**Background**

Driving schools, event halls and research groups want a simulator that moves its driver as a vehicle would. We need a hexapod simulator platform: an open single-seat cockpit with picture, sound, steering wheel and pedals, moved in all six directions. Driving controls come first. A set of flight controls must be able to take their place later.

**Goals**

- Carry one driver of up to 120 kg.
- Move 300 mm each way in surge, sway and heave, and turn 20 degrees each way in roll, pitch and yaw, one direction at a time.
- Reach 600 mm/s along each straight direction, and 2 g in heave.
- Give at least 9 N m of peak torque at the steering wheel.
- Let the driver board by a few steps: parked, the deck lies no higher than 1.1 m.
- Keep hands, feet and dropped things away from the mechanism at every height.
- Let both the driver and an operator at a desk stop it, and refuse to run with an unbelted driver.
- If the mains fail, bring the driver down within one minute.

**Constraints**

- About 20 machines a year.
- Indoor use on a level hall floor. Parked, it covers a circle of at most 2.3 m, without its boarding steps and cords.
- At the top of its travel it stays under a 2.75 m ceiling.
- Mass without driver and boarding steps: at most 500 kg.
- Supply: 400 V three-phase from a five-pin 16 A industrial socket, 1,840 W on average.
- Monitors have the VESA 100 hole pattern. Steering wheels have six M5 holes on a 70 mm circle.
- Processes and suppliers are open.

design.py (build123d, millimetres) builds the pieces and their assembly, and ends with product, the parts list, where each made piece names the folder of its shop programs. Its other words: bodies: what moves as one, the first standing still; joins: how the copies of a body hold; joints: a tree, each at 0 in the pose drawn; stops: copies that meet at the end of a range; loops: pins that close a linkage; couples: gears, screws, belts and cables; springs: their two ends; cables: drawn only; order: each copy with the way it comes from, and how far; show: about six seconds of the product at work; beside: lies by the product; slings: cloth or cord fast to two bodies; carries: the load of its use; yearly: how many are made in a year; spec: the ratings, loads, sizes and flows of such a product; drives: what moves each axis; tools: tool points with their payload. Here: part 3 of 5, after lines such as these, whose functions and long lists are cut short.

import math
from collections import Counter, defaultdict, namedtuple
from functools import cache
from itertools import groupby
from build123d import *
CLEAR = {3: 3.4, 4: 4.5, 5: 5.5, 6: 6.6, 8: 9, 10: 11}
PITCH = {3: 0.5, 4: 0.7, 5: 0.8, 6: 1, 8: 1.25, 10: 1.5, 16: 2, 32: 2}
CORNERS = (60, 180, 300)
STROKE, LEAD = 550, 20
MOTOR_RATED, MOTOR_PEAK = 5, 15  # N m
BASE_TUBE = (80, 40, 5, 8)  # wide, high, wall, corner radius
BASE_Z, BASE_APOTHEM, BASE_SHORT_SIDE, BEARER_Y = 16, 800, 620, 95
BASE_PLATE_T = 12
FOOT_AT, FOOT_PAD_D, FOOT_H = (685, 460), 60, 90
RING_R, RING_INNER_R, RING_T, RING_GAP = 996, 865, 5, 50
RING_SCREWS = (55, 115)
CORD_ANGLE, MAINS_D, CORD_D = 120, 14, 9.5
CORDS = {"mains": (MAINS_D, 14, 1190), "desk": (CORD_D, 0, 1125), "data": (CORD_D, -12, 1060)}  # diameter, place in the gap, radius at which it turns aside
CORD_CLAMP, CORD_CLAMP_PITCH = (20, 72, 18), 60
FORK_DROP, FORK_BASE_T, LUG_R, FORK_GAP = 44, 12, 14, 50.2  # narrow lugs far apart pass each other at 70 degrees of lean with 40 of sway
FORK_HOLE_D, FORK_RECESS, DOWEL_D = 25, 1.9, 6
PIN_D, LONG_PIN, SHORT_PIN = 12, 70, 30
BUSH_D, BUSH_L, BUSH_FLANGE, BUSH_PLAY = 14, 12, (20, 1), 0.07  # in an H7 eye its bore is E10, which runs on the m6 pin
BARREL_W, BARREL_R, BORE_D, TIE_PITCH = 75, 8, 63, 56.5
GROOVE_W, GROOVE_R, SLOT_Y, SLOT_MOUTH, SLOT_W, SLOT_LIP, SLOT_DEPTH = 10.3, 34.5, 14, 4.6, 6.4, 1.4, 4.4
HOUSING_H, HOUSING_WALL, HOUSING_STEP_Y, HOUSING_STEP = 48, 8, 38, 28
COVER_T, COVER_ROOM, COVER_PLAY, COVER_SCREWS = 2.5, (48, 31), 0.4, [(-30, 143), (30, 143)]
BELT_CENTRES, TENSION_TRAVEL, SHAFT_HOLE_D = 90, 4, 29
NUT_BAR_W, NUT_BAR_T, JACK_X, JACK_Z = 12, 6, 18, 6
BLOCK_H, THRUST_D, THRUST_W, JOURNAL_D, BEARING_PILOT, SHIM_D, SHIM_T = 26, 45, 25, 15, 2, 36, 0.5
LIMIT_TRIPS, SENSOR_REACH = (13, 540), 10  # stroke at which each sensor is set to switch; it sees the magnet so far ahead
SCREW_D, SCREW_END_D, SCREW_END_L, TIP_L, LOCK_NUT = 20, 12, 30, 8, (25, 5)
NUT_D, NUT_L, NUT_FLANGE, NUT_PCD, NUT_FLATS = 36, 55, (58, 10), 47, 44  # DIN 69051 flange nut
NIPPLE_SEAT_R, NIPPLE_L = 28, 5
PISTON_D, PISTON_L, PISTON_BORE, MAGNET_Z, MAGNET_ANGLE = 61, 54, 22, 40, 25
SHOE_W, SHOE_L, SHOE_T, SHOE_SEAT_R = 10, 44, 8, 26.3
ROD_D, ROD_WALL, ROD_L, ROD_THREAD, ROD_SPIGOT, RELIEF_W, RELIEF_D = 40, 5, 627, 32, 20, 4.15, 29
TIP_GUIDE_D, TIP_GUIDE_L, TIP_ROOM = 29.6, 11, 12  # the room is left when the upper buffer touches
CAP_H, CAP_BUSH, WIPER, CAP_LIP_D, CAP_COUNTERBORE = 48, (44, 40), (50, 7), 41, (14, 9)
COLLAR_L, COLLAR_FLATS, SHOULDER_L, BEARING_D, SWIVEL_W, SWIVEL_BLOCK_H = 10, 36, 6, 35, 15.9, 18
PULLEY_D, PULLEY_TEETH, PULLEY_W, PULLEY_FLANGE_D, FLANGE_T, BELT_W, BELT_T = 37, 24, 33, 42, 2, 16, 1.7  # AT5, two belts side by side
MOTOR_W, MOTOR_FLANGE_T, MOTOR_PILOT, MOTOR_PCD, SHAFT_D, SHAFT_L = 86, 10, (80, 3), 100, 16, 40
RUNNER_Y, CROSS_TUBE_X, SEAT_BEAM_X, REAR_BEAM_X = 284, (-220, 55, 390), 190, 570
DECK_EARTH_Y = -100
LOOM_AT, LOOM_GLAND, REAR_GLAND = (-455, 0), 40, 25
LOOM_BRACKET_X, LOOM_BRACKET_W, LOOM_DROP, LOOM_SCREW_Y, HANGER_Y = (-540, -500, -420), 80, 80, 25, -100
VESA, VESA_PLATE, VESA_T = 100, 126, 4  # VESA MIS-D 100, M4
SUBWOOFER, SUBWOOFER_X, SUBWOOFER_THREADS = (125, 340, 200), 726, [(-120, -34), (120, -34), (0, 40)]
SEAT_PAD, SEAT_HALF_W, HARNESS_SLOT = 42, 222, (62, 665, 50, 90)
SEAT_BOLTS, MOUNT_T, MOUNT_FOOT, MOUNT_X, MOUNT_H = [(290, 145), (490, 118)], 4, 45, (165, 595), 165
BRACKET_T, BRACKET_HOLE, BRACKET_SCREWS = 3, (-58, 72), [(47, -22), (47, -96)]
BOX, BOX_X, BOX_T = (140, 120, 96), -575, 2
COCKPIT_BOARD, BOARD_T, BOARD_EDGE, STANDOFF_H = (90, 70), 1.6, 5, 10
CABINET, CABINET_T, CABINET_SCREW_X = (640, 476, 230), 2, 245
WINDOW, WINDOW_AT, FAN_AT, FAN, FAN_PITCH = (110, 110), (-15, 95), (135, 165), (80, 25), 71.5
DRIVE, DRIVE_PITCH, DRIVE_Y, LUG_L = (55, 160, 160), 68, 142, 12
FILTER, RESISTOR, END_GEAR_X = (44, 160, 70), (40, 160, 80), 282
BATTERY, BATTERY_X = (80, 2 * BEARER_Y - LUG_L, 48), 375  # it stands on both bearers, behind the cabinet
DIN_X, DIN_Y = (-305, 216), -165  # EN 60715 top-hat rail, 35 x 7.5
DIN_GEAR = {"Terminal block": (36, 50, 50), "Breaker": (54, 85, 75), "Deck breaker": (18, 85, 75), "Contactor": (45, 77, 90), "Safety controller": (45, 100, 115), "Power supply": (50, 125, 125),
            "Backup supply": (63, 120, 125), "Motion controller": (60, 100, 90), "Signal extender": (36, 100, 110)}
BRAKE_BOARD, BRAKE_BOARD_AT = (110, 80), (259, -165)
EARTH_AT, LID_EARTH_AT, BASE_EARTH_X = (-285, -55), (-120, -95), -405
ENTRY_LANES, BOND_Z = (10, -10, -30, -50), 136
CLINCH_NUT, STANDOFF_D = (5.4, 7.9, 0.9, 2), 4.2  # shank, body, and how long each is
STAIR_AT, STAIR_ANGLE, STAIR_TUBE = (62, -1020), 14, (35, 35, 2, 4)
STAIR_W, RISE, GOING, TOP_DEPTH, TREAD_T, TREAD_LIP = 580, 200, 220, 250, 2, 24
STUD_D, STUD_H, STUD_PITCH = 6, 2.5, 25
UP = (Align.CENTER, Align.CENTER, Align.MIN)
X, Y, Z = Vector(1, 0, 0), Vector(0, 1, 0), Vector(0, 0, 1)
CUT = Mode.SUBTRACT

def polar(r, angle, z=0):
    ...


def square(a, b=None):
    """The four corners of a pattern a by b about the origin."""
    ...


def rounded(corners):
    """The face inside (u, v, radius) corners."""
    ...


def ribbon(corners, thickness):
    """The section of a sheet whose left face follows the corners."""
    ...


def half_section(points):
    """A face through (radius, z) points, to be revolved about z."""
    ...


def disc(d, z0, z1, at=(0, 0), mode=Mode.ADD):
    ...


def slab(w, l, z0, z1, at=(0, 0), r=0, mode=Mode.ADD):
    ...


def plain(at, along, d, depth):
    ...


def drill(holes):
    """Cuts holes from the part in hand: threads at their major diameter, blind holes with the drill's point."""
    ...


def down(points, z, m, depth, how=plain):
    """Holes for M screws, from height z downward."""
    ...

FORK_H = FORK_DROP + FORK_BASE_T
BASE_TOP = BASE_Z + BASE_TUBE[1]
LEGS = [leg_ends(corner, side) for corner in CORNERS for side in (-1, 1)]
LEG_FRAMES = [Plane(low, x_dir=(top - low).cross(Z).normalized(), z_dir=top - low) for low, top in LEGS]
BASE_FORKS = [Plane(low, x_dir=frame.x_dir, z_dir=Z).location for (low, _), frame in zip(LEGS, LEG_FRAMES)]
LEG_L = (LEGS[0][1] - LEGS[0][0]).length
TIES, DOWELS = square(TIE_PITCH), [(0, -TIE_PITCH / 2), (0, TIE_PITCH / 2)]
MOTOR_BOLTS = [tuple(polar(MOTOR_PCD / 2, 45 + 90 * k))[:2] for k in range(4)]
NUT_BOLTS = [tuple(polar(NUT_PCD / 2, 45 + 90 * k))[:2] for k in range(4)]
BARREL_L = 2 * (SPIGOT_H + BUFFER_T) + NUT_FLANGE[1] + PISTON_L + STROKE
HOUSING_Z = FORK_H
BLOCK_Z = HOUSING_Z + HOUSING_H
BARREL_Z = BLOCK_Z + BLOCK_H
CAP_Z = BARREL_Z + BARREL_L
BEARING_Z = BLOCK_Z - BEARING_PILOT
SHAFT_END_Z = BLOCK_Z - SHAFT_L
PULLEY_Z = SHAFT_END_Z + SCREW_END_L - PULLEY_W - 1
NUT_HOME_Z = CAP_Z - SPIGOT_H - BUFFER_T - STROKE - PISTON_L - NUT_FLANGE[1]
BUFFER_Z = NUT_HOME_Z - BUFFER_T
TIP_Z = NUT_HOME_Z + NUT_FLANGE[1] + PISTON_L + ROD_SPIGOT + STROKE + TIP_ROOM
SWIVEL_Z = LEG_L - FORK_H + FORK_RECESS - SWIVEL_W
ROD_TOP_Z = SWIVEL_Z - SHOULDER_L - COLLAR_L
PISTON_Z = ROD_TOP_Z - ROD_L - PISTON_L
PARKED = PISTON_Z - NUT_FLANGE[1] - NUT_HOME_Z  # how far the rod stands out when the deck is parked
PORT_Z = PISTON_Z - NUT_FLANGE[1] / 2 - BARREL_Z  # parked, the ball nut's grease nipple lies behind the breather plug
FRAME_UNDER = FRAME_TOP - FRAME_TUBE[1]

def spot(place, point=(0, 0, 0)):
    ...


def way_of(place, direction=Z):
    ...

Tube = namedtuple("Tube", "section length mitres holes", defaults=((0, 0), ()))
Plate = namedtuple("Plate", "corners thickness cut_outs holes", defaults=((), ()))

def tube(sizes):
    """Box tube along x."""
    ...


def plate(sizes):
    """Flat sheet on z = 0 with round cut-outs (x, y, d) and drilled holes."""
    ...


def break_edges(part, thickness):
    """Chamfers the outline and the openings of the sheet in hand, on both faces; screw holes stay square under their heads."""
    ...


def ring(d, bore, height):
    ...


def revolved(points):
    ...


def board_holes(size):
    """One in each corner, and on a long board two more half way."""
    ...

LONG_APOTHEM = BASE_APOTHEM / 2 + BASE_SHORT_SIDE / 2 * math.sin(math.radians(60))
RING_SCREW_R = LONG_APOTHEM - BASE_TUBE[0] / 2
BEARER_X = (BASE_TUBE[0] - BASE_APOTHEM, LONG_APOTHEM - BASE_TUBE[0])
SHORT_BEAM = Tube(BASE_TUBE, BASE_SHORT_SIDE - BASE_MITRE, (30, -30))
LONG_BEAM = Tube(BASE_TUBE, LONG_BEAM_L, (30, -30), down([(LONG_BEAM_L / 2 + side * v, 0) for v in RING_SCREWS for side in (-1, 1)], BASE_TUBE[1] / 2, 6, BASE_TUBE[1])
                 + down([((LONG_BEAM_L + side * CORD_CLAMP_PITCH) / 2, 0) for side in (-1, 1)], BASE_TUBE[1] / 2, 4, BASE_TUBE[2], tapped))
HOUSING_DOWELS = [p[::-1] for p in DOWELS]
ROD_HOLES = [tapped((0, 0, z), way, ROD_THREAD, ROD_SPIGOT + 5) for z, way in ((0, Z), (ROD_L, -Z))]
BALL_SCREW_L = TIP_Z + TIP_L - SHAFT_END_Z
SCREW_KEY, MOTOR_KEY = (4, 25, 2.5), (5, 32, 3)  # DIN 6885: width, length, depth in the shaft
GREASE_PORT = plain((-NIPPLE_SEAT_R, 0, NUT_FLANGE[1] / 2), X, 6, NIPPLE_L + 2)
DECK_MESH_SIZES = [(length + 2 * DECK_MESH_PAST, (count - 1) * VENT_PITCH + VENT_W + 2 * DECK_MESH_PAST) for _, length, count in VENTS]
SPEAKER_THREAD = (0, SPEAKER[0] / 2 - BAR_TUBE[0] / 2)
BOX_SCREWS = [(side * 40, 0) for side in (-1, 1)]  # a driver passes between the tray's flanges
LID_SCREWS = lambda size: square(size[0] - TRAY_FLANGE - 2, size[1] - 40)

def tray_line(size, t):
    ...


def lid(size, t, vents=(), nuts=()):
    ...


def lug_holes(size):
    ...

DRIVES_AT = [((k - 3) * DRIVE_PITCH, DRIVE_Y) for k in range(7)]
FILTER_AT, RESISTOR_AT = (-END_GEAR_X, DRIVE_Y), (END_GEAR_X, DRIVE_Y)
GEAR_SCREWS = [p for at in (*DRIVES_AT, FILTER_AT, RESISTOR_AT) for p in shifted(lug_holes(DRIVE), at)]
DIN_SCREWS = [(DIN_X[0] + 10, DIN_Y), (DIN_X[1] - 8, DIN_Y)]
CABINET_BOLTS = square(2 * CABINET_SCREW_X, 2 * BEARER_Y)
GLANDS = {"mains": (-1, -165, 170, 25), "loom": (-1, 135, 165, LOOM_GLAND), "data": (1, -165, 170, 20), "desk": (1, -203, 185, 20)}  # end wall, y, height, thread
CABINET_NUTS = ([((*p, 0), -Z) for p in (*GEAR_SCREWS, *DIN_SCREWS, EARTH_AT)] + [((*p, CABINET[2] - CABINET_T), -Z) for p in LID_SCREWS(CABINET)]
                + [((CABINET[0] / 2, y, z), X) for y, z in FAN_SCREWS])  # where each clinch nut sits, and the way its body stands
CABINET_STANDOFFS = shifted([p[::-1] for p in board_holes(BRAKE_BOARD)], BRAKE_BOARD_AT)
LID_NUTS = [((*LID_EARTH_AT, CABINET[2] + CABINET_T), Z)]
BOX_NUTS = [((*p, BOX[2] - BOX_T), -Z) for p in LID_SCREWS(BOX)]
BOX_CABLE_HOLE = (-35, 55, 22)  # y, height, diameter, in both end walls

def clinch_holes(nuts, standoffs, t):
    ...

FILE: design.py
def make_cabinet_tray():
    with BuildPart() as part:
        extrude(Plane.XZ * ribbon(tray_line(CABINET, CABINET_T), CABINET_T), CABINET[1] / 2, dir=Y, both=True)
        with BuildSketch(Plane.YZ), Locations(WINDOW_AT):
            RectangleRounded(*WINDOW, 12)
        extrude(amount=CABINET[0], both=True, mode=CUT)
        drill([plain((end * CABINET[0] / 2, y, z), X * -end, d, CABINET_T) for end, y, z, d in ((1, *FAN_AT, FAN[0] - 4), *[(*g[:3], g[3] + 0.5) for g in GLANDS.values()])])
        break_edges(part, CABINET_T)
        drill([plain((*p, CABINET_T), -Z, CLEAR[5] + 1.5, CABINET_T) for p in CABINET_BOLTS])
        drill(clinch_holes(CABINET_NUTS, CABINET_STANDOFFS, CABINET_T))
    return part.part


def make_box_tray():
    with BuildPart() as part:
        extrude(Plane.XZ * ribbon(tray_line(BOX, BOX_T), BOX_T), BOX[1] / 2, dir=Y, both=True)
        break_edges(part, BOX_T)
        drill([plain((BOX[0] / 2, *BOX_CABLE_HOLE[:2]), -X, BOX_CABLE_HOLE[2], BOX[0]), *down(BOX_SCREWS, BOX_T, 4, BOX_T)])
        drill(clinch_holes(BOX_NUTS, board_holes(COCKPIT_BOARD), BOX_T))
    return part.part


def make_cabinet_lid(): return lid(CABINET, CABINET_T, [(30 * k, 60) for k in range(-9, 4)], LID_NUTS)
def make_box_lid(): return lid(BOX, BOX_T)
def make_brake_board(): return plate(Plate([(*p, 3) for p in square(*BRAKE_BOARD)], BOARD_T, [(*p, 3.2) for p in board_holes(BRAKE_BOARD)]))
def make_cockpit_board(): return plate(Plate([(*p, 3) for p in square(*COCKPIT_BOARD)], BOARD_T, [(*p, 3.2) for p in board_holes(COCKPIT_BOARD)]))


DRIVE_PLUGS = {"brake": (-14, 20), "logic": (14, 20), "motor": (-14, 58), "encoder": (14, 76), "chopper": (-14, 92), "limits": (14, 98), "supply": (-14, 124), "bus": (14, 146)}  # x, height
RESISTOR_PLUGS, BATTERY_PLUGS = {"power": (12, 18), "switch": (-12, 36)}, {"power": (20, 24), "control": (-20, 24)}


def lugged(size, plugs=(), fins=0):
    """A case that stands on z = 0 with a fixing lug at each end; its plugs look along -y."""
    with BuildPart() as part:
        slab(size[0], size[1], 0, size[2], r=2)
        slab(20, size[1] + 2 * LUG_L, 0, 2, r=3)
        for x, z in plugs:
            slab(16, 12, z - 9, z + 9, (x, -size[1] / 2 - 6))
        for k in range(fins):
            slab(3, size[1], size[2] - 14, size[2], (7 * (k - (fins - 1) / 2), 0), mode=CUT)
        drill(down(lug_holes(size), 2, 4, 2))
    return part.part


def make_servo_drive(): return lugged(DRIVE, DRIVE_PLUGS.values(), 6)
def make_mains_filter(): return lugged(FILTER, [(-12, 50), (12, 50)])
def make_braking_resistor(): return lugged(RESISTOR, RESISTOR_PLUGS.values(), 4)
def make_lowering_battery(): return lugged(BATTERY, BATTERY_PLUGS.values())


BUSBAR = (18, 24, 6)  # deep, high, and how far it goes over the plugs
BUSBAR_X = [DRIVES_AT[k][0] + DRIVE_PLUGS["supply"][0] + 12 * side for k, side in ((0, -1), (-1, 1))]


def make_drive_busbar():
    """Plugs onto all seven drives, whose plugs end at y = 0."""
    deep, high, over = BUSBAR
    with BuildPart() as part:
        slab(BUSBAR_X[1] - BUSBAR_X[0], deep, -high / 2, high / 2, (sum(BUSBAR_X) / 2, over - deep / 2), 2)
        for x, _ in DRIVES_AT:
            slab(16, over, -9, 9, (x + DRIVE_PLUGS["supply"][0], over / 2), mode=CUT)
    return part.part


def make_din_rail():
    with BuildPart() as part:
        extrude(Plane.YZ.offset(DIN_X[0]) * ribbon([(17.5, 6.5, 0), (13.5, 6.5, 0.2), (13.5, 0, 1.2), (-13.5, 0, 1.2), (-13.5, 6.5, 0.2), (-17.5, 6.5, 0)], 1), DIN_X[1] - DIN_X[0], dir=X)
        drill(down([(x, 0) for x, _ in DIN_SCREWS], 1, 4, 1))
    return part.part


def din_device(name):
    """Snaps onto the rail, whose foot is at z = 0; the terminals are on its shoulders."""
    w, l, h = DIN_GEAR[name]
    with BuildPart() as part:
        slab(w, l, 3, h - 15)
        slab(w, l / 2, 3, h)
        for side in (-1, 1):
            catch = [(0, 3), (17.7, 3), (16.9, 5.5), (16.9, 6.5), (17.5, 6.5), (17.5, 24), (16, 24), (16, 7.5), (0, 7.5)]
            extrude(Plane.YZ * rounded([(side * y, z, 0) for y, z in catch]), w, dir=X, both=True, mode=CUT)
            slab(w, 1.5, 3, 24, (0, side * 20), mode=CUT)
    return part.part


def make_terminal_block(): return din_device("Terminal block")
def make_breaker(): return din_device("Breaker")
def make_contactor(): return din_device("Contactor")
def make_deck_breaker(): return din_device("Deck breaker")
def make_safety_controller(): return din_device("Safety controller")
def make_backup_supply(): return din_device("Backup supply")
def make_power_supply(): return din_device("Power supply")
def make_motion_controller(): return din_device("Motion controller")
def make_signal_extender(): return din_device("Signal extender")


def make_fan():
    with BuildPart() as part:
        slab(FAN[0], FAN[0], 0, FAN[1], r=4)
        disc(FAN[0] - 4, 3, FAN[1], mode=CUT)
        with PolarLocations(23, 4, 45):
            Cylinder(14, 6, mode=CUT)
        disc(34, 0, FAN[1] - 2)
        drill(down(square(FAN_PITCH), FAN[1], 4, FAN[1]))
    return part.part


def gland(thread, bore):
    """Its shoulder is z = 0 and its thread points to -z."""
    with BuildPart() as part:
        with BuildSketch():
            RegularPolygon(thread / 2 + 3, 6, major_radius=False)
        extrude(amount=6)
        disc(thread + 2, 0, 24)
        disc(thread, -12, 0)
        disc(bore, -12, 24, mode=CUT)
    return part.part


def make_loom_gland(): return gland(LOOM_GLAND, 26)
def make_conduit_gland(): return gland(LOOM_GLAND, 26)
def make_mains_gland(): return gland(25, MAINS_D + 0.2)
def make_cord_gland(): return gland(20, CORD_D + 0.2)
def make_rear_gland(): return gland(REAR_GLAND, 15)
def make_rear_gland_nut(): return hex_nut(REAR_GLAND, REAR_GLAND + 6, 6)
def make_loom_gland_nut(): return hex_nut(LOOM_GLAND, LOOM_GLAND + 6, 6)
def make_conduit_gland_nut(): return hex_nut(LOOM_GLAND, LOOM_GLAND + 6, 6)
def make_mains_gland_nut(): return hex_nut(25, 31, 6)
def make_cord_gland_nut(): return hex_nut(20, 26, 5)


def grommet(hole, wall):
    r = hole / 2
    return revolved([(r - 3, -2), (r + 1.5, -2), (r + 1.5, 0), (r, 0), (r, wall), (r + 3, wall), (r + 3, wall + 2), (r - 3, wall + 2)])


def make_box_grommet(): return grommet(BOX_CABLE_HOLE[2], BOX_T)


LEG_LEADS = [(9, "motor", 0), (7, "encoder", 0), (3, "limits", -4), (3, "limits", 4)]  # diameter, plug, and height above its middle


def make_cable_entry():
    """Closes a window of the cabinet and grips each lead."""
    ways = [(y, DRIVE_PLUGS[plug][1] + dz, d) for y in ENTRY_LANES for d, plug, dz in LEG_LEADS] + [(ENTRY_LANES[-1], BOND_Z, 4)]
    with BuildPart() as part:
        slab(*WINDOW, 0, CABINET_T, r=12)
        for z in (-2, CABINET_T):
            slab(WINDOW[0] + 6, WINDOW[1] + 6, z, z + 2, r=15)
        drill([plain((y - WINDOW_AT[0], z + CABINET_T - WINDOW_AT[1], -2), Z, d, CABINET_T + 4) for y, z, d in ways])
    return part.part


def make_mains_plug():
    """IEC 60309, five poles, 16 A; the cord enters at z = 0."""
    return revolved([(0, 0), (12, 0), (16, 30), (28, 55), (31, 95), (28, 95), (28, 130), (25, 130), (25, 100), (0, 100)])


def make_data_plug():
    """The cord enters at z = 0."""
    return revolved([(0, 0), (8, 0), (11, 25), (15, 30), (15, 60), (17, 60), (17, 80), (13, 80), (13, 65), (0, 65)])


def make_desk_station():
    """The operator's box with mushroom, reset button and lowering key; the cord enters at x = 0."""
    with BuildPart() as part:
        slab(150, 72, 0, 56, (75, 0), 8)
        for x, d, high in ((30, 22, 20), (75, 28, 10), (120, 28, 14)):
            disc(d, 56, 56 + high, (x, 0))
        disc(40, 72, 86, (30, 0))
        slab(3, 22, 70, 92, (120, 0), 1)
    return part.part


# ---------------------------------------------------------------- Stair

STAIR_BAR = STAIR_TUBE[0]
STAIR_DEPTH = TOP_DEPTH + 2 * GOING
STAIR_TUBES = {"Rear post": 3 * RISE + STAIR_BAR, "Step post": RISE + STAIR_BAR, "Floor rail": STAIR_DEPTH - 2 * STAIR_BAR,
               "Top rail": TOP_DEPTH - 2 * STAIR_BAR, "Step rail": GOING - STAIR_BAR, "Stair rung": STAIR_W - 2 * STAIR_BAR}


def stair_tube(name):
    return Tube(STAIR_TUBE, STAIR_TUBES[name])


def make_rear_post(): return tube(stair_tube("Rear post"))
def make_step_post(): return tube(stair_tube("Step post"))
def make_floor_rail(): return tube(stair_tube("Floor rail"))
def make_top_rail(): return tube(stair_tube("Top rail"))
def make_step_rail(): return tube(stair_tube("Step rail"))
def make_stair_rung(): return tube(stair_tube("Stair rung"))


def tread_line(depth):
    return [(-2 * TREAD_T, TREAD_T - TREAD_LIP, 0), (-2 * TREAD_T, TREAD_T, 2 * TREAD_T), (depth, TREAD_T, 0)]


def stud_grid(depth):
    """First stud, and the count across and deep; every other row is shifted by half a pitch."""
    columns, rows = (STAIR_W - 40) // STUD_PITCH + 1, (depth - 30) // STUD_PITCH + 1
    return ((STAIR_W - (columns - 0.5) * STUD_PITCH) / 2, (depth - (rows - 1) * STUD_PITCH) / 2 + 2), (columns, rows)


def tread(depth):
    """Studded sheet with its nose turned down; y = 0 is the front of the frame."""
    (x, y), (columns, rows) = stud_grid(depth)
    studs = [(x + STUD_PITCH * (i + j % 2 / 2), y + STUD_PITCH * j) for j in range(rows) for i in range(columns)]
    with BuildPart() as part:
        extrude(Plane.YZ * ribbon(tread_line(depth), TREAD_T), STAIR_W, dir=X)
        break_edges(part, TREAD_T)
        for z, mode in ((TREAD_T, Mode.ADD), (0, CUT)):
            with Locations([(*p, z) for p in studs]):
                Cone(STUD_D / 2 + STUD_H, STUD_D / 2, STUD_H, align=UP, mode=mode)
    return part.part


def make_top_tread(): return tread(TOP_DEPTH)
def make_tread(): return tread(GOING)


# ---------------------------------------------------------------- Standard parts

CAP_HEAD = {4: (7, 4, 3), 5: (8.5, 5, 4), 6: (10, 6, 5), 8: (13, 8, 6), 10: (16, 10, 8)}  # across, high, key
BUTTON_HEAD = {3: (5.7, 1.65, 2), 4: (7.6, 2.2, 2.5), 5: (9.5, 2.75, 3), 6: (10.5, 3.3, 4), 8: (14, 4.4, 5)}
HEX_HEAD = {5: (8, 3.5)}


@cache
def standard(name):
    """A screw, nut, washer, pin or magnet by its name in the standard."""
    kind, size = name.split()
    d, length = (*map(int, size.lstrip("M").split("x")), 0)[:2]
    if kind in ("ISO4762", "ISO7380", "ISO4026"):
        across, high, key = CAP_HEAD[d] if kind == "ISO4762" else BUTTON_HEAD[d] if kind == "ISO7380" else (d, 0, d / 2)
        head = {"ISO4762": [(across / 2, 0), (across / 2, 0.9 * high), (0.45 * across, high)], "ISO7380": [(across / 2, 0), (across / 2, 0.2 * high), (0.4 * across, 0.65 * high), (0.62 * key, high)], "ISO4026": []}[kind]
        with BuildPart() as part:
            revolve(half_section([(0, -length), (0.4 * d, -length), (d / 2, 0.1 * d - length), (d / 2, 0), *head, (0, high)]), Axis.Z)
            with BuildSketch(Plane.XY.offset(high)):
                RegularPolygon(key / 2, 6, major_radius=False)
            extrude(amount=-0.55 * (high or d), mode=CUT)
        return part.part
    if kind == "ISO4017":
        with BuildPart() as part:
            add(hex_nut(d, *HEX_HEAD[d]))
            revolve(half_section([(0, -length), (0.4 * d, -length), (d / 2, 0.1 * d - length), (d / 2, HEX_HEAD[d][1]), (0, HEX_HEAD[d][1])]), Axis.Z)
        return part.part
    if kind == "ISO2338":
        return dowel_pin(d, length)
    if kind == "STANDOFF":
        return ring(STANDOFF_D, d, length)
    if kind == "CLINCH":
        shank, body, deep, high = CLINCH_NUT
        return revolved([(d / 2, -deep), (shank / 2, -deep), (shank / 2, 0), (body / 2, 0), (body / 2, high), (d / 2, high)])
    if kind == "MAGNET":
        return revolved([(0, 0), (d / 2, 0), (d / 2, length), (0, length)])
    if kind == "ISO7089":
        return ring(*{4: (9, 4.3, 0.8), 8: (16, 8.4, 1.6), 10: (20, 10.5, 2)}[d])
    return hex_nut(d, *{"ISO7040 M6": (10, 5.2, 7), "ISO7040 M8": (13, 6.8, 9.2), "ISO4035 M16": (24, 8)}[name])


def dowel_pin(d, length):
    return revolved([(0, 0), (0.4 * d, 0), (d / 2, 0.1 * d), (d / 2, length - 0.1 * d), (0.4 * d, length), (0, length)])


def make_long_pin(): return dowel_pin(PIN_D, LONG_PIN)
def make_short_pin(): return dowel_pin(PIN_D, SHORT_PIN)


def hex_nut(m, flats, high, collar=0):
    with BuildPart() as part:
        with BuildSketch():
            RegularPolygon(flats / 2, 6, major_radius=False)
        extrude(amount=high)
        if collar:
            disc(0.94 * flats, high, collar)
        disc(m, 0, max(high, collar), mode=CUT)
    return part.part


# ---------------------------------------------------------------- Parts list

YELLOW, BLACK, GREY = "#f4e23a paint", "#1b1b1c paint", "#a3a3a1 paint"
STEEL, ALLOY, SHEET_ALLOY, PROFILE_ALLOY = "mild steel S235", "aluminium 6061-T6", "aluminium 5052-H32", "aluminium 6063-T6"
HOOP_NAMES, BINDING_NAMES = ([f"{name} {letter}" for letter in "ABCDEFG"] for name in ("Hoop", "Binding"))
RIM_TUBES = ["Short rim tube", "Left rim tube", "Rear rim tube", "Right rim tube", "Right short rim tube", "Front rim tube"]
BANDS = ["Short band", "Left band", "Rear band", "Right band", "Right short band", "Front band"]
WELTS = ["Front welt", "Side welt", "Rear welt"]
DECK_MESHES = [f"Deck mesh {letter}" for letter in "ABCDE"]
PIECES = {}


def xyz(v):
    return [round(c, 5) + 0.0 for c in v]


def made(material, finish, *names, **words):
    for name in names:
        PIECES[name] = {"folder": name.lower().replace(" ", "_"), "material": material, "finish": finish, **words}


def bought(name, sold_as, material=None, finish=None, grams=None, threads=None):
    words = {"bought": sold_as, "material": material, "finish": finish, "grams": grams, "threads": threads}
    PIECES[name] = {key: value for key, value in words.items() if value}


def thread(d, pitch, start, end, male=False):
    return {"male": male, "d": d, "pitch": pitch, "from": xyz(start), "to": xyz(end)}


made(STEEL, BLACK, "Short beam", "Long beam", "Bearer", "Base plate", "Front base plate", "Floor ring", "Screen bar", "Screen arm", "Screen post", "Screen plate", "Left seat mount", "Right seat mount", *STAIR_TUBES)
made("steel DC01", "#3a3a38 paint", "Top tread", "Tread")
made("steel DC01", GREY, "Cabinet tray", "Cabinet lid")
made("fabric", "#4a4a48 fabric", "Apron", "Drum panel", "Cuff panel", "Sleeve panel", "Upper skirt")
made(PROFILE_ALLOY, "aluminium", *HOOP_NAMES)
made(ALLOY, "#1d1d1f anodised", "Fork", "Belt housing", "Bearing block", "Front cap", "Swivel block")
made(PROFILE_ALLOY, "aluminium", "Barrel", "Pedal rail")
made(ALLOY, "aluminium", *RIM_TUBES, "Left runner", "Right runner", "Cross tube", "Seat beam", "Rear beam", "Rear joint plate", "Side joint plate", "Upright spacer", "Upright foot", "Side spacer", "Hood spacer", "Side foot",
     "Handle sleeve", "Stand spacer", "Stand foot", "Stand pillar", "Riser", "Sensor post", "Spring seat", "Pedal arm")
made(SHEET_ALLOY, "aluminium", "Grip strip", "Pedal pad", "Wheel bracket", "Loom bracket")

made(SHEET_ALLOY, YELLOW, "Deck", "Upright plate", "Upright front strip", "Upright rear strip", "Outer side plate", "Inner side plate", "Left side strip", "Right side strip", "Side rear strip", "Hood", "Back panel")
made(PROFILE_ALLOY, YELLOW, *BANDS, "Seat sill")
made(SHEET_ALLOY, GREY, "Stand plate", "Heel plate")
made(SHEET_ALLOY, BLACK, "Box tray", "Box lid")
made("PA12", "black plastic", "Belt cover", "Cord clamp")
made(ALLOY, BLACK, "Pedal plate", "Wheel hub")
made(STEEL, BLACK, "Grab handle")
made(STEEL, "zinc steel", "Nut bar", "Pulley flange")
made("steel C45", "blackened steel", "Cross")
made("acetal (POM)", "white plastic", "Shoe", "Tip guide", "Pedal sleeve")
made("rubber NBR", "black rubber", "Lower buffer", "Upper buffer")
made("spring steel", "blackened steel", "Pedal spring")
made("FR4", "green plastic", "Brake board", "Cockpit board")
made(ALLOY, "aluminium", "Piston", threads=[thread(ROD_THREAD, PITCH[ROD_THREAD], Z * (PISTON_L + RELIEF_W), Z * (PISTON_L + ROD_SPIGOT), True)])
made("structural steel S355", "chrome", "Rod", threads=[thread(ROD_THREAD, PITCH[ROD_THREAD], h.at, h.at + h.along * h.depth) for h in ROD_HOLES])
made("alloy steel 42CrMo4", "blackened steel", "Rod end", threads=[thread(ROD_THREAD, PITCH[ROD_THREAD], Z * -RELIEF_W, Z * -ROD_SPIGOT, True)])
made("fabric", "#4a4a48 fabric", "Vent panel")

LEG_SERVO = f"AC servo motor 86 mm flange 1 kW {MOTOR_RATED} N m rated {MOTOR_PEAK} N m peak 2000 rpm, with 24 V spring brake 9 N m and safety-rated multi-turn absolute encoder"
WHEEL_SERVO = "AC servo motor 86 mm flange 750 W 3.5 N m rated 10.5 N m peak 2000 rpm, with absolute encoder"
BALL_SCREW = "ball screw 20 x 20, preloaded flange nut DIN 69051 with grease port, ends machined"
THRUST_BEARING = "double-row axial angular contact ball bearing ZKLN1545-2RS, sealed and greased for life, 15 x 45 x 25"
SWIVEL_BEARING = "double-row angular contact ball bearing 3202-2RS, 15 x 35 x 15.9"
POTENTIOMETER = "linear potentiometer 5 kOhm, 50 mm stroke, with rod eyes"
SHAFT_THREAD = [thread(5, 0.8, Z * SHAFT_L, Z * (SHAFT_L - 12))]
bought("Leg motor", LEG_SERVO, "aluminium", BLACK, 6200)
bought("Leg motor shaft", LEG_SERVO, "steel", "steel", 210, SHAFT_THREAD)
bought("Wheel motor", WHEEL_SERVO, "aluminium", BLACK, 3600)
bought("Wheel motor shaft", WHEEL_SERVO, "steel", "steel", 210, SHAFT_THREAD)
bought("Ball screw", BALL_SCREW, "steel", "steel", 1600, [thread(5, 0.8, Z * 0, Z * 12), thread(5, 0.8, Z * BALL_SCREW_L, Z * (BALL_SCREW_L - 12)),
                                                          thread(JOURNAL_D, 1, Z * SCREW_END_L, Z * (BEARING_Z + 2 - SHAFT_END_Z), True)])
bought("Ball nut", BALL_SCREW, "steel", "steel", 380, [thread(6, 1, GREASE_PORT.at, GREASE_PORT.at + X * GREASE_PORT.depth)])
bought("Grease nipple", "flush grease nipple DIN 3405 M6", "steel", "zinc steel", 2, [thread(6, 1, Z * 0, Z * -NIPPLE_L, True)])
bought("Screw bearing outer ring", THRUST_BEARING, "steel", "steel", 140)
bought("Screw bearing inner ring", THRUST_BEARING, "steel", "steel", 70)
bought("Bearing shim", "shim washer 36 x 45 x 0.5, picked from a set to clamp the outer ring", "steel", "steel", 2)
bought("Swivel bearing outer ring", SWIVEL_BEARING, "steel", "steel", 42)
bought("Swivel bearing inner ring", SWIVEL_BEARING, "steel", "steel", 24)
bought("Lock nut", "self-locking shaft nut KM2 M15x1", "steel", "steel", 10, [thread(JOURNAL_D, 1, Z * 0, Z * LOCK_NUT[1])])
for name, length in (("Long pin", LONG_PIN), ("Short pin", SHORT_PIN)):
    bought(name, f"hardened and ground dowel pin ISO 8734, {PIN_D} m6 x {length}", "bearing steel 100Cr6", "steel", round(0.88 * length))
bought("Hub washer", "wide washer 5.3 x 25 x 1.5", "steel", "zinc steel", 5)
bought("Screw key", "parallel key DIN 6885 B 4x4x25", "steel", "steel", 3)
bought("Screw pulley", "timing pulley AT5, 24 teeth, bore 12 keyed", "steel", "steel", 230)
bought("Motor pulley", "timing pulley AT5, 24 teeth, bore 16 keyed", "steel", "steel", 220)
bought("Belt", "high-power polyurethane toothed belt AT5 x 300 with steel cords, 16 wide, 5 mm pitch, in matched pairs", "rubber", "white rubber", 17)
bought("Wiper", "rod wiper NBR 40 x 50 x 7, steel cased", "rubber NBR", "black rubber", 12)
bought("Rod bush", "wrapped plain bearing bush, PTFE lined, 40 x 44 x 40", "bronze", "bronze", 78)
bought("Joint bush", "flanged plain bearing bush of self-lubricating polymer, 12 x 14 x 12, bore E10 in an H7 housing", "PA6-GF30", "dark grey plastic", 1)
bought("Limit sensor", "magnetic limit sensor 24 V PNP for a T-slot", "PA6", "black plastic", 3, [thread(3, 0.5, X * (SLOT_DEPTH - 0.5), X * -3 * SLOT_LIP)])
bought("Breather plug", "sintered breather plug M8", "brass", "brass", 6, [thread(8, 1.25, Z * 0, Z * -5, True)])
bought("Levelling foot", "levelling foot M16 x 65 with rubber pad 60", "steel", "zinc steel", 260, [thread(16, 2, Z * 24, Z * FOOT_H, True)])
bought("Edge trim", "rubber edge clip profile for 6 mm, by the metre", "rubber EPDM", "#6a6868 rubber", 1800)
bought("Skirt stay", "cloth-covered boning 20 x 1 with a spring steel core, by the metre", "fabric", "#4a4a48 fabric", 55)
bought("Skirt zip", "open-ended zip 32 mm wide, by the metre", "fabric", "#1b1b1c fabric", 150)
for name in WELTS:
    bought(name, f"seam piping 5 mm, by the metre, cut for the {name.lower()}", "fabric", "#4a4a48 fabric", 6)
for name, (length, width) in zip(DECK_MESHES, DECK_MESH_SIZES):
    bought(name, f"stainless wire mesh, 2 mm openings, 0.5 mm wire, by the metre, cut to {length} x {width}", "steel", "steel", round(0.00124 * length * width))
for name in BINDING_NAMES:
    bought(name, f"yellow coated webbing 75 mm, by the metre, cut for hoop {name[-1]}", "fabric", "#f2d80e fabric", 250)
bought("Screen", "26 inch LCD monitor 1080p, 230 V 50 W, with 2 x 10 W audio output, VESA 100", "ABS", "#2e3033 plastic", 7200, [thread(4, 0.7, (*p, 0), (*p, -10)) for p in square(VESA)])
bought("Tube plug", "ribbed tube plug 50 x 30", "HDPE", "black plastic", 8)
bought("Speaker", "satellite loudspeaker 4 Ohm 10 W", "ABS", "black plastic", 550, [thread(6, 1, (*SPEAKER_THREAD, 0), (*SPEAKER_THREAD, 14))])
bought("Subwoofer", "active subwoofer 230 V 60 W", "MDF", "#3c3a3c paint", 5500, [thread(6, 1, (*p, 0), (*p, 14)) for p in SUBWOOFER_THREADS])
bought("Seat", "racing bucket seat, glass-fibre shell with cloth cover, side mounted", "glass-fibre", "#232322 fabric", 9500,
       [thread(8, 1.25, (x, side * SEAT_HALF_W, z), (x, side * (SEAT_HALF_W - 20), z)) for x, z in SEAT_BOLTS for side in (-1, 1)])
bought("Lap belt", "two-point lap belt, 48 mm webbing that adjusts to 1300 mm, with steel anchor plates and a 24 V buckle switch", "fabric", "#1b1b1c fabric", 600)
bought("Steering wheel", "racing steering wheel 280 mm with two shift paddle switches, six holes on 70", "aluminium", "#1b1b1c paint", 1300)
bought("Potentiometer", POTENTIOMETER, "aluminium", "#4f8fc8 anodised", 70)
bought("Potentiometer rod", POTENTIOMETER, "steel", "steel", 25)
bought("Shoulder screw", "shoulder screw ISO 7379 6 x 8, M5", "steel", "blackened steel", 6, [thread(5, 0.8, Z * 0, Z * -9.5, True)])
bought("Stop button", "emergency stop button 22 mm, two normally closed contacts 24 V", "PA6", "red plastic", 60, [thread(22, 1.5, Z * 0, Z * -16, True)])
bought("Stop button nut", "ring nut M22x1.5", "PA6", "black plastic", 4, [thread(22, 1.5, Z * 0, Z * 6)])
bought("Servo drive", "servo drive 400 V 1 kW 9 A peak, with safe stop, safe position, dynamic braking, brake chopper, low-voltage rescue mode, brake output and EtherCAT", "aluminium", "#55585c plastic", 1500)
bought("Drive busbar", "insulated plug-on busbar for the drives, three phases, earth and DC link, 400 V 40 A", "PA6", "#c9c9c4 plastic", 450)
bought("Mains filter", "three-phase mains filter 400 V 16 A", "steel", "zinc steel", 800)
bought("Braking resistor", "braking resistor 100 Ohm 400 W with thermal switch", "aluminium", "aluminium", 1050)
bought("Lowering battery", "rescue battery unit for a drive's DC link, LiFePO4 48 V 10 A 70 Wh, with protection circuit, thermistor, charger, fuse, output relay and blocking diode", "aluminium", "#55585c plastic", 1100)
bought("DIN rail", "top-hat rail EN 60715 35 x 7.5", "steel", "zinc steel", 140)
for name, sold_as, grams in (("Terminal block", "terminal block, five poles with earth, 400 V 24 A", 70), ("Breaker", "three-pole circuit breaker and isolator 400 V 16 A, curve C", 350),
                             ("Deck breaker", "residual-current circuit breaker with overcurrent trip 230 V 6 A 30 mA", 130), ("Contactor", "contactor 400 V 18 A, coil 24 V", 490),
                             ("Safety controller", "two-channel safety controller 24 V with relay outputs and safe position monitoring of six axes", 300),
                             ("Power supply", "power supply 400 V to 24 V 10 A 240 W", 900), ("Backup supply", "uninterruptible power supply 24 V 10 A, 60 Wh built in", 1100),
                             ("Motion controller", "six-axis motion controller 24 V 10 W, EtherCAT and Ethernet", 400),
                             ("Signal extender", "fibre extender 24 V 12 W for three video lines, Ethernet, an RS-422 line and sound", 300)):
    bought(name, sold_as + ", for a DIN rail", "PA6", "#c9c9c4 plastic", grams)
bought("Fan", "fan 24 V 2 W, 80 x 25, with guard", "PBT-GF30", "black plastic", 85)
bought("Mains plug", "mains plug IEC 60309 400 V 16 A, five poles with earth", "PA6", "red plastic", 190)
bought("Data plug", "fibre plug, six fibres", "zinc", "zinc steel", 120)
bought("Desk station", "control station 24 V with emergency stop button, reset button and key switch", "PC", "#e8c81e plastic", 350)
for name, d, high, grip in (("Loom gland", LOOM_GLAND, 6, "a many-hole cord grip"), ("Conduit gland", LOOM_GLAND, 6, "a conduit socket and a many-hole cord grip"), ("Rear gland", REAR_GLAND, 6, "a many-hole cord grip"),
                            ("Mains gland", 25, 6, "cord grip"), ("Cord gland", 20, 5, "cord grip")):
    bought(name, f"cable gland M{d}x1.5 with {grip}", "PA6", "black plastic", d, [thread(d, 1.5, Z * 0, Z * -12, True)])
    bought(f"{name} nut", f"gland nut M{d}x1.5", "PA6", "black plastic", d / 5, [thread(d, 1.5, Z * 0, Z * high)])
bought("Hanger eye", "eye bolt M4 x 8", "steel", "zinc steel", 8, [thread(4, 0.7, Z * 0, Z * -8, True)])
bought("Box grommet", "rubber grommet for a 22 mm hole in 2 mm sheet", "rubber", "black rubber", 3)
bought("Cable entry", "slit rubber cable entry plate with strain relief, 110 x 110 for 2 mm sheet", "rubber", "black rubber", 90)
STANDARD = {"Ring screw": "ISO4762 M6x45", "Clamp screw": "ISO7380 M4x25", "Tray screw": "ISO7380 M5x12", "Foot nut": "ISO4035 M16", "Fork screw": "ISO4762 M8x25", "Short fork screw": "ISO4762 M8x20", "Tie screw": "ISO4762 M8x110", "Cap screw": "ISO4762 M8x60",
            "Dowel": f"ISO2338 {DOWEL_D}x16", "Flange screw": "ISO4762 M6x25", "Jack screw": "ISO4017 M5x16", "Pulley screw, thread lock": "ISO7380 M5x16",
            "End screw, thread lock": "ISO7380 M5x12", "Swivel screw, thread lock": "ISO4762 M10x20", "Swivel washer": "ISO7089 M10", "Magnet": "MAGNET 6x3",
            "Panel screw": "ISO7380 M4x12", "Plate screw": "ISO7380 M6x16", "Short plate screw": "ISO7380 M6x10", "Foot screw": "ISO7380 M8x20", "Frame screw": "ISO4762 M8x25", "Rail screw": "ISO4762 M8x30",
            "Bolt nut": "ISO7040 M8", "Handle screw": "ISO4762 M6x80", "Motor nut": "ISO7040 M6", "Hub screw": "ISO4026 M6x10", "Sensor screw": "ISO4026 M3x8", "Wheel screw": "ISO7380 M5x12",
            "Cabinet screw": "ISO7380 M4x8", "Fan screw": "ISO7380 M4x30", "Board screw": "ISO7380 M3x6", "Earth washer": "ISO7089 M4",
            "Clinch nut": "CLINCH M4", "Board standoff": f"STANDOFF M3x{STANDOFF_H + CABINET_T}"}
for name, sold_as in STANDARD.items():
    bought(name, sold_as)


# ---------------------------------------------------------------- Places and order of assembly

PLACES, BODIES, JOINS = defaultdict(list), defaultdict(list, base=[]), []
JOINTS, LOOPS, COUPLES, STOPS, SPRINGS, DRIVES = [], [], [], [], [], []


def copy(name, place, body):
    PLACES[name].append(place)
    BODIES[body].append(f"{name}-{len(PLACES[name])}")
    return BODIES[body][-1]


def facing(point, way):
    return Plane(point, z_dir=way).location


def join(how, piece, *others):
    JOINS.extend([piece, other, how] for other in others)


class Bench:
    """A list of assembly steps; new copies go to its body unless another is named."""

    def __init__(self, body, name=None):
        self.body, self.name, self.steps = body, name, []

    def step(self, names, way, travel, then=None, **words):
        moves = {"path": [xyz(way * travel), xyz(then)]} if then else {"from": xyz(way), "travel": round(travel)}
        self.steps.append({"put": names, **(words or (moves if self.steps else {}))})

    def put(self, name, place, way=Z, travel=100, body=None, **words):
        return self.put_all(name, [place], way, travel, body, **words)[0]

    def put_all(self, name, places, way=Z, travel=100, body=None, **words):
        names = [copy(name, place, body or self.body) for place in places]
        self.step(names, way, travel, **words)
        return names

    def unit(self, parts, way=Z, travel=100):
        """The (name, place, body) parts of one bought unit."""
        names = [copy(*part) for part in parts]
        self.step(names, way, travel)
        return names

    def screws(self, name, places, body=None, **words):
        """Screws or nuts that all go in along their own axis."""
        length = int(STANDARD[name].partition("x")[2] or 10) if name in STANDARD else 15
        return self.put_all(name, places, way_of(places[0]), length + 3, body, **words)

    def mount(self, other, way=Z, travel=100, **words):
        self.steps.append({"group": other.name, "steps": other.steps})
        self.step([f"@{other.name}"], way, travel, **words)


def pattern(frame, points, z, way=Z):
    return [frame * facing((*p, z), way) for p in points]


def hinge(name, on, moves, at, axis, span=None, **words):
    JOINTS.append({"name": name, "type": "hinge", "on": on, "moves": moves, "at": xyz(at), "axis": xyz(axis), **({"range": span} if span else {}), **words})


def slide(name, on, moves, at, axis, span):
    JOINTS.append({"name": name, "type": "slide", "on": on, "moves": moves, "at": xyz(at), "axis": xyz(axis), "range": span})


def bushed_fork(bench, place, way, body):
    fork = bench.put("Fork", place, way, 80, body)
    for side in (-1, 1):
        join("press", fork, bench.put("Joint bush", place * facing(X * side * FORK_GAP / 2, X * side), way_of(place, X * -side), BUSH_L, body))
    return fork


def seated_fork(bench, place, seat, screw, dowels=True):
    """A fork on a joint plate: two dowels and four screws."""
    up = way_of(place)
    if dowels:
        join("press", seat, *bench.put_all("Dowel", pattern(place, DOWELS, -FORK_H - 8), up, 20))
    fork = bushed_fork(bench, place, up, bench.body)
    bench.screws(screw, pattern(place, TIES, -FORK_DROP))
    return fork


def clinched_tray(bench, name, place, nuts, standoffs):
    """Nuts and standoffs are pressed in before the tray is mounted."""
    press = Bench(bench.body, name.lower())
    tray = press.put(name, place)
    for way, seats in groupby(nuts, lambda nut: nut[1]):
        join("press", tray, *press.put_all("Clinch nut", [place * facing(at, way) for at, _ in seats], way, 5))
    join("press", tray, *press.put_all("Board standoff", pattern(place, standoffs, 0), -Z, 15))
    bench.mount(press)
    return tray


def earth_screw(bench, place):
    """It holds nothing but an earth wire's eye, on bare metal."""
    bench.put("Earth washer", place, way_of(place), 20)
    bench.screws("Cabinet screw", [place * Pos(0, 0, 0.8)])


def circuit_board(bench, name, size, frame):
    board = bench.put(name, frame * Pos(0, 0, STANDOFF_H), Z, 250)
    bench.screws("Board screw", pattern(frame, board_holes(size), STANDOFF_H + BOARD_T))
    return board


def fit_gland(bench, name, place, wall):
    bench.screws(name, [place])
    bench.screws(f"{name} nut", [place * facing((0, 0, -wall), -Z)])


BASE_EARTH = Pos(BASE_EARTH_X, -BEARER_Y, BASE_TOP)
DECK_EARTH = facing((CROSS_TUBE_X[0], DECK_EARTH_Y, FRAME_UNDER), -Z)
LID_EARTH = facing((*LID_EARTH_AT, BASE_TOP + CABINET[2]), -Z)
HANGER = Pos(SEAT_BEAM_X, HANGER_Y, FRAME_UNDER) * Rot(180, 0, 0)
CONDUIT_TOP = facing((*LOOM_AT, FRAME_UNDER - LOOM_DROP - BRACKET_T), -Z)
CORD_WAY = Rot(0, 0, CORD_ANGLE)


def build_base(bench):
    middle, short = BASE_Z + BASE_TUBE[1] / 2, []
    beam = lambda angle, apothem, sizes: Rot(0, 0, angle) * Pos(apothem - BASE_TUBE[0] / 2, -sizes.length / 2, middle) * Rot(0, 0, 90)
    beams = []
    for corner in CORNERS:
        beams.append(bench.put("Short beam", beam(corner, BASE_APOTHEM, SHORT_BEAM)))
        beams.append(bench.put("Long beam", beam(corner + 60, LONG_APOTHEM, LONG_BEAM)))
    for k in range(6):
        join("weld", beams[k], beams[k - 1])
    for bearer in bench.put_all("Bearer", [Pos(BEARER_X[0], side * BEARER_Y, middle) for side in (-1, 1)]):
        join("weld", bearer, beams[2], beams[5])
    lying = (("Base plate", Pos()), ("Front base plate", Pos()), ("Base plate", Pos(0, 0, BASE_PLATE_T) * Rot(180, 0, 0)))
    plates = [bench.put(name, Rot(0, 0, corner) * Pos(0, 0, BASE_TOP) * turn) for corner, (name, turn) in zip(CORNERS, lying)]
    for k, base_plate in enumerate(plates):
        join("weld", base_plate, *[beams[2 * k + n] for n in (-1, 0, 1)])
    rings = bench.put_all("Floor ring", [Rot(0, 0, corner) * Pos(0, 0, BASE_Z - RING_T) for corner in CORNERS], -Z, 30)
    bench.screws("Ring screw", [place for corner in CORNERS for place in pattern(Rot(0, 0, corner + 60), [(RING_SCREW_R, side * v) for v in RING_SCREWS for side in (-1, 1)], BASE_TOP)])
    feet = [Rot(0, 0, corner) * Pos(FOOT_AT[0], side * FOOT_AT[1], 0) for corner in CORNERS for side in (-1, 1)]
    bench.put_all("Levelling foot", feet, -Z, FOOT_H)
    bench.put_all("Foot nut", [place * Pos(0, 0, BASE_TOP + BASE_PLATE_T) for place in feet], Z, 30)
    earth_screw(bench, BASE_EARTH)
    for leg, place in enumerate(BASE_FORKS):
        seated_fork(bench, place, plates[leg // 2], "Short fork screw")
    return rings


IN_CABINET = Pos(0, 0, BASE_TOP + CABINET_T)
DIN_ROW = ["Deck breaker", "Breaker", "Terminal block", "Contactor", "Contactor", "Safety controller", "Power supply", "Backup supply", "Motion controller", "Signal extender"]
DIN_AT = [DIN_X[0] + 18 + sum(DIN_GEAR[n][0] + 4 for n in DIN_ROW[:k]) + DIN_GEAR[name][0] / 2 for k, name in enumerate(DIN_ROW)]
CORD_ENDS = {"mains": ("Mains plug", -300, 31), "desk": ("Desk station", -480, 0), "data": ("Data plug", -300, 17)}  # what lies at each cord's end, how far aside, how high
PLUG_PLACES = {cord: CORD_WAY * Pos(CORDS[cord][2], v, z) * (Rot(90, 0, 0) if z else Rot(0, 0, -90)) for cord, (_, v, z) in CORD_ENDS.items()}
BRAKE_BOARD_PLACE = IN_CABINET * Pos(*BRAKE_BOARD_AT, 0) * Rot(0, 0, -90)
BATTERY_PLACE = Pos(BATTERY_X, 0, BASE_TOP)
PLUG_FACE = DRIVE_Y - DRIVE[1] / 2 - 12


def build_cabinet(bench):
    wall = lambda end, y, z: facing((end * CABINET[0] / 2, y, BASE_TOP + z), X * end)
    tray = clinched_tray(bench, "Cabinet tray", Pos(0, 0, BASE_TOP), CABINET_NUTS, CABINET_STANDOFFS)
    for name, (end, y, z, _) in zip(("Mains gland", "Conduit gland", "Cord gland", "Cord gland"), GLANDS.values()):
        fit_gland(bench, name, wall(end, y, z), CABINET_T)
    for end in (-1, 1):
        join("snap", tray, bench.put("Cable entry", Plane((end * (CABINET[0] - CABINET_T) / 2 - CABINET_T / 2, WINDOW_AT[0], BASE_TOP + WINDOW_AT[1]), x_dir=Y, z_dir=X).location, X * end, 12))
    fan = Plane((CABINET[0] / 2 - CABINET_T, FAN_AT[0], BASE_TOP + FAN_AT[1]), x_dir=Y, z_dir=-X).location
    bench.put("Fan", fan, -X, 40)
    bench.screws("Fan screw", pattern(fan, square(FAN_PITCH), FAN[1]))
    earth_screw(bench, IN_CABINET * Pos(*EARTH_AT, 0))
    bench.put("Mains filter", IN_CABINET * Pos(*FILTER_AT, 0), X, 70)
    bench.put("Braking resistor", IN_CABINET * Pos(*RESISTOR_AT, 0), -X, 70)
    bench.screws("Tray screw", pattern(IN_CABINET, CABINET_BOLTS, 0))
    drives = bench.put_all("Servo drive", [IN_CABINET * Pos(*at, 0) for at in DRIVES_AT], Z, 250)
    bench.screws("Cabinet screw", pattern(IN_CABINET, GEAR_SCREWS, 2))
    join("press", bench.put("Drive busbar", IN_CABINET * Pos(0, PLUG_FACE, DRIVE_PLUGS["supply"][1]), -Y, 30), *drives)
    rail = bench.put("DIN rail", IN_CABINET * Pos(0, DIN_Y, 0), -Y, 120)
    bench.screws("Cabinet screw", pattern(IN_CABINET, DIN_SCREWS, 1))
    for name, x in zip(DIN_ROW, DIN_AT):
        join("snap", rail, bench.put(name, IN_CABINET * Pos(x, DIN_Y, 0), Z, 250))
    circuit_board(bench, "Brake board", BRAKE_BOARD, BRAKE_BOARD_PLACE)
    cover = Bench("base", "earthed lid")
    join("press", cover.put("Cabinet lid", Pos(0, 0, BASE_TOP)), cover.put("Clinch nut", Pos(0, 0, BASE_TOP) * facing(*LID_NUTS[0]), Z, 5))
    earth_screw(cover, LID_EARTH)
    bench.mount(cover, Z, 250)
    bench.screws("Cabinet screw", pattern(IN_CABINET, LID_SCREWS(CABINET), CABINET[2]))
    bench.put("Lowering battery", BATTERY_PLACE, Z, 50)
    bench.screws("Cabinet screw", pattern(BATTERY_PLACE, lug_holes(BATTERY), 2))
    bench.put("Cord clamp", CORD_WAY * Pos(RING_SCREW_R, 0, BASE_TOP), Z, 30)
    bench.screws("Clamp screw", pattern(CORD_WAY, [(RING_SCREW_R, side * CORD_CLAMP_PITCH / 2) for side in (-1, 1)], BASE_TOP + CORD_CLAMP[2]))
    for cord, place in PLUG_PLACES.items():
        bench.put(CORD_ENDS[cord][0], place)


LEG_MOTOR_PLACE = Pos(0, BELT_CENTRES, BLOCK_Z) * Rot(0, 180, 0)
SENSOR_Z = [NUT_HOME_Z + NUT_FLANGE[1] + MAGNET_Z + travel for travel in (LIMIT_TRIPS[0] - SENSOR_REACH, LIMIT_TRIPS[1] + SENSOR_REACH)]
GEARING = 2 * math.pi * 0.9 / (LEAD / 1000)  # newtons on the rod for each N m of the motor


def build_leg(number):
    """One cylinder with its two crosses, built on the bench from the ball screw outward; both threads of the rod get thread lock.
    With the deck on a prop it comes out on its forks' eight screws; the belts are looked at and tensioned in place, and changed on the bench."""
    plane = LEG_FRAMES[number - 1]
    frame, out, across, under = plane.location, plane.z_dir, plane.x_dir, plane.y_dir
    at = lambda z, x=0, y=0: frame * Pos(x, y, z)
    flipped = lambda z, y=0: at(z, 0, y) * Rot(0, 180, 0)
    low_cross, barrel, screw, rotor, rod, swivel, top_cross = (f"{name} {number}" for name in ("lower cross", "cylinder", "screw", "rotor", "rod", "swivel", "upper cross"))
    bench = Bench(barrel, f"leg {number}")

    ball_screw, ball_nut = bench.unit([("Ball screw", at(SHAFT_END_Z), screw), ("Ball nut", at(PISTON_Z - NUT_FLANGE[1]), rod)])
    bench.screws("Grease nipple", [at(PISTON_Z - NUT_FLANGE[1]) * facing(GREASE_PORT.at, -X)], rod)
    piston = bench.put("Piston", at(PISTON_Z), out, STROKE + 100, rod)
    bench.screws("Flange screw", pattern(frame, NUT_BOLTS, PISTON_Z - NUT_FLANGE[1], -Z), rod)
    bench.put("Tip guide", at(TIP_Z), out, 20, screw)
    bench.screws("End screw, thread lock", [at(TIP_Z + TIP_GUIDE_L)], screw)
    for side in (-1, 1):
        bench.put("Shoe", frame * Plane((0, side * SHOE_SEAT_R, PISTON_Z + PISTON_L / 2), x_dir=X, z_dir=Y * side).location, under * side, 15, rod)
    magnet = frame * facing(polar(PISTON_D / 2 - 3.2, MAGNET_ANGLE, PISTON_Z + MAGNET_Z), polar(1, MAGNET_ANGLE))
    join("glue", piston, bench.put("Magnet", magnet, way_of(magnet), 10, rod))
    bench.put("Rod", at(PISTON_Z + PISTON_L), out, ROD_L, rod)
    top_buffer = bench.put("Upper buffer", at(PISTON_Z + PISTON_L), out, ROD_L + 5, rod)
    join("glue", top_buffer, piston)

    block = Bench(barrel, f"bearing block {number}")
    housing = block.put("Bearing block", at(BLOCK_Z))
    block.screws("Jack screw", [frame * facing((side * JACK_X, BELT_CENTRES - MOTOR_W / 2 - HEX_HEAD[5][1], BLOCK_Z + JACK_Z), Y) for side in (-1, 1)])
    low_buffer = block.put("Lower buffer", at(BUFFER_Z), out, 20)
    join("glue", low_buffer, housing)
    bench.mount(block, -out, 100)
    bench.unit([("Screw bearing outer ring", at(BEARING_Z), barrel), ("Screw bearing inner ring", at(BEARING_Z), screw)], -out, 70)
    bench.put("Lock nut", at(BEARING_Z - LOCK_NUT[1]), -out, 40, screw)
    bench.put("Screw key", at(SHAFT_END_Z + 2, SCREW_END_D / 2 - SCREW_KEY[2] + SCREW_KEY[0] / 2), across, 10, screw)

    bench.put("Barrel", at(BARREL_Z), out, BARREL_L + 80)
    for z in SENSOR_Z:
        bench.put("Limit sensor", at(z, BARREL_W / 2, SLOT_Y), out, CAP_Z - z + 20)
    bench.screws("Sensor screw", [frame * facing((BARREL_W / 2 - SLOT_DEPTH + 8, SLOT_Y, z), X) for z in SENSOR_Z])
    bench.screws("Breather plug", [frame * facing((-BARREL_W / 2, 0, BARREL_Z + PORT_Z), -X)])
    head = Bench(barrel, f"front cap {number}")
    cap = head.put("Front cap", at(CAP_Z))
    join("press", cap, head.put("Rod bush", at(CAP_Z + CAP_H - WIPER[1] - CAP_BUSH[1]), out, 50), head.put("Wiper", at(CAP_Z + CAP_H - WIPER[1]), out, 15))
    bench.mount(head, out, 80)
    bench.screws("Cap screw", pattern(frame, TIES, CAP_Z + CAP_H - CAP_COUNTERBORE[1]))

    bench.put("Rod end", at(ROD_TOP_Z), out, 30, rod)
    bench.put("Swivel block", at(LEG_L - FORK_H - SWIVEL_BLOCK_H), out, 30, swivel)
    bench.unit([("Swivel bearing outer ring", at(SWIVEL_Z), swivel), ("Swivel bearing inner ring", at(SWIVEL_Z), rod)], out, 25)
    bench.put("Swivel washer", at(SWIVEL_Z + SWIVEL_W), out, 10, rod)
    bench.screws("Swivel screw, thread lock", [at(SWIVEL_Z + SWIVEL_W + 2)], rod)
    bushed_fork(bench, at(LEG_L) * Rot(0, 0, 90), out, swivel)
    bench.screws("Fork screw", pattern(frame, TIES, LEG_L - FORK_DROP), swivel)

    bench.put("Bearing shim", at(BEARING_Z - SHIM_T), -out, 40)
    belt_housing = bench.put("Belt housing", at(HOUSING_Z), -out, 50)
    join("press", belt_housing, *bench.put_all("Dowel", pattern(frame, HOUSING_DOWELS, HOUSING_Z - 8), -out, 20))
    case, shaft = bench.unit([("Leg motor", frame * LEG_MOTOR_PLACE, barrel), ("Leg motor shaft", frame * LEG_MOTOR_PLACE, rotor)], out, 45)
    bench.put_all("Nut bar", [at(BLOCK_Z - HOUSING_WALL - NUT_BAR_T, side * MOTOR_BOLTS[0][0], BELT_CENTRES) for side in (-1, 1)], -out, 45)
    bench.screws("Flange screw", pattern(at(0, 0, BELT_CENTRES), MOTOR_BOLTS, BLOCK_Z + MOTOR_FLANGE_T))
    driven = bench.put("Screw pulley", at(PULLEY_Z), -out, 45, screw)
    driver = bench.put("Motor pulley", at(PULLEY_Z, 0, BELT_CENTRES) * Rot(0, 0, 180), -out, 45, rotor)
    belts = [bench.put("Belt", at(PULLEY_Z + share * PULLEY_W - BELT_W / 2), -out, 45) for share in (0.75, 0.25)]
    for y, body in ((0, screw), (BELT_CENTRES, rotor)):
        bench.put("Pulley flange", at(PULLEY_Z - FLANGE_T, 0, y), -out, 15, body)
        bench.screws("Pulley screw, thread lock", [flipped(PULLEY_Z - FLANGE_T, y)], body)
    bushed_fork(bench, flipped(0) * Rot(0, 0, 90), -out, barrel)
    bench.screws("Tie screw", pattern(frame, TIES, FORK_DROP, -Z))
    bench.put("Belt cover", at(HOUSING_Z + HOUSING_STEP), -out, 40)
    bench.screws("Panel screw", pattern(frame, COVER_SCREWS, HOUSING_Z + HOUSING_STEP - COVER_T, -Z))

    crosses = []
    for z, way, body in ((0, -out, low_cross), (LEG_L, out, top_cross)):
        crosses.append(bench.put("Cross", at(z), way, 40, body))
        join("press", crosses[-1], bench.put("Long pin", at(z) * facing(Y * -LONG_PIN / 2, Y), -under, LONG_PIN + 5, body))

    low, top = LEGS[number - 1]
    hinge(f"lower lean {number}", "base", low_cross, low, across, [-15, 35])
    hinge(f"lower sway {number}", low_cross, barrel, low, under, [-25, 25])
    slide(f"leg {number}", barrel, rod, spot(at(CAP_Z)), out, [round(-PARKED, 3), round(STROKE - PARKED, 3)])
    hinge(f"screw {number}", barrel, screw, spot(at(BEARING_Z + THRUST_W / 2)), out)
    hinge(f"rotor {number}", barrel, rotor, spot(at(BLOCK_Z, 0, BELT_CENTRES)), out)
    hinge(f"swivel {number}", rod, swivel, spot(at(SWIVEL_Z + SWIVEL_W / 2)), out, [-45, 45])
    hinge(f"upper sway {number}", swivel, top_cross, top, under, [-44, 44])
    if number == 1:
        hinge("upper lean 1", top_cross, "deck", top, across, [-50, 32])
    else:
        LOOPS.extend({"between": [top_cross, "deck"], "at": xyz(top + across * side * (FORK_GAP + BARREL_W) / 4), "axis": xyz(across)} for side in (-1, 1))
    COUPLES.append({"follows": f"screw {number}", "drive": f"leg {number}", "ratio": -360 / LEAD, "between": [ball_screw, ball_nut], "unit": True})
    COUPLES.extend({"follows": f"rotor {number}", "drive": f"screw {number}", "between": [driver, driven], "belt": belt} for belt in belts)
    STOPS.append({"joint": f"leg {number}", "at": round(-PARKED, 3), "between": [ball_nut, low_buffer]})
    STOPS.append({"joint": f"leg {number}", "at": round(STROKE - PARKED, 3), "between": [top_buffer, cap]})
    DRIVES.append({"joint": f"leg {number}", "by": [case, shaft], "rated": round(MOTOR_RATED * GEARING, -1), "peak": round(MOTOR_PEAK * GEARING, -1), "speed": 600, "brake": True})
    return bench, crosses


def pin_cross(bench, cross, place, body, then=None):
    """The short pins are pressed home with retaining compound, against the long one."""
    for side in (-1, 1):
        pin = place * facing(X * side * PIN_D / 2, X * side)
        join("press", cross, bench.put("Short pin", pin, way_of(pin), SHORT_PIN + 3, body, then=then))
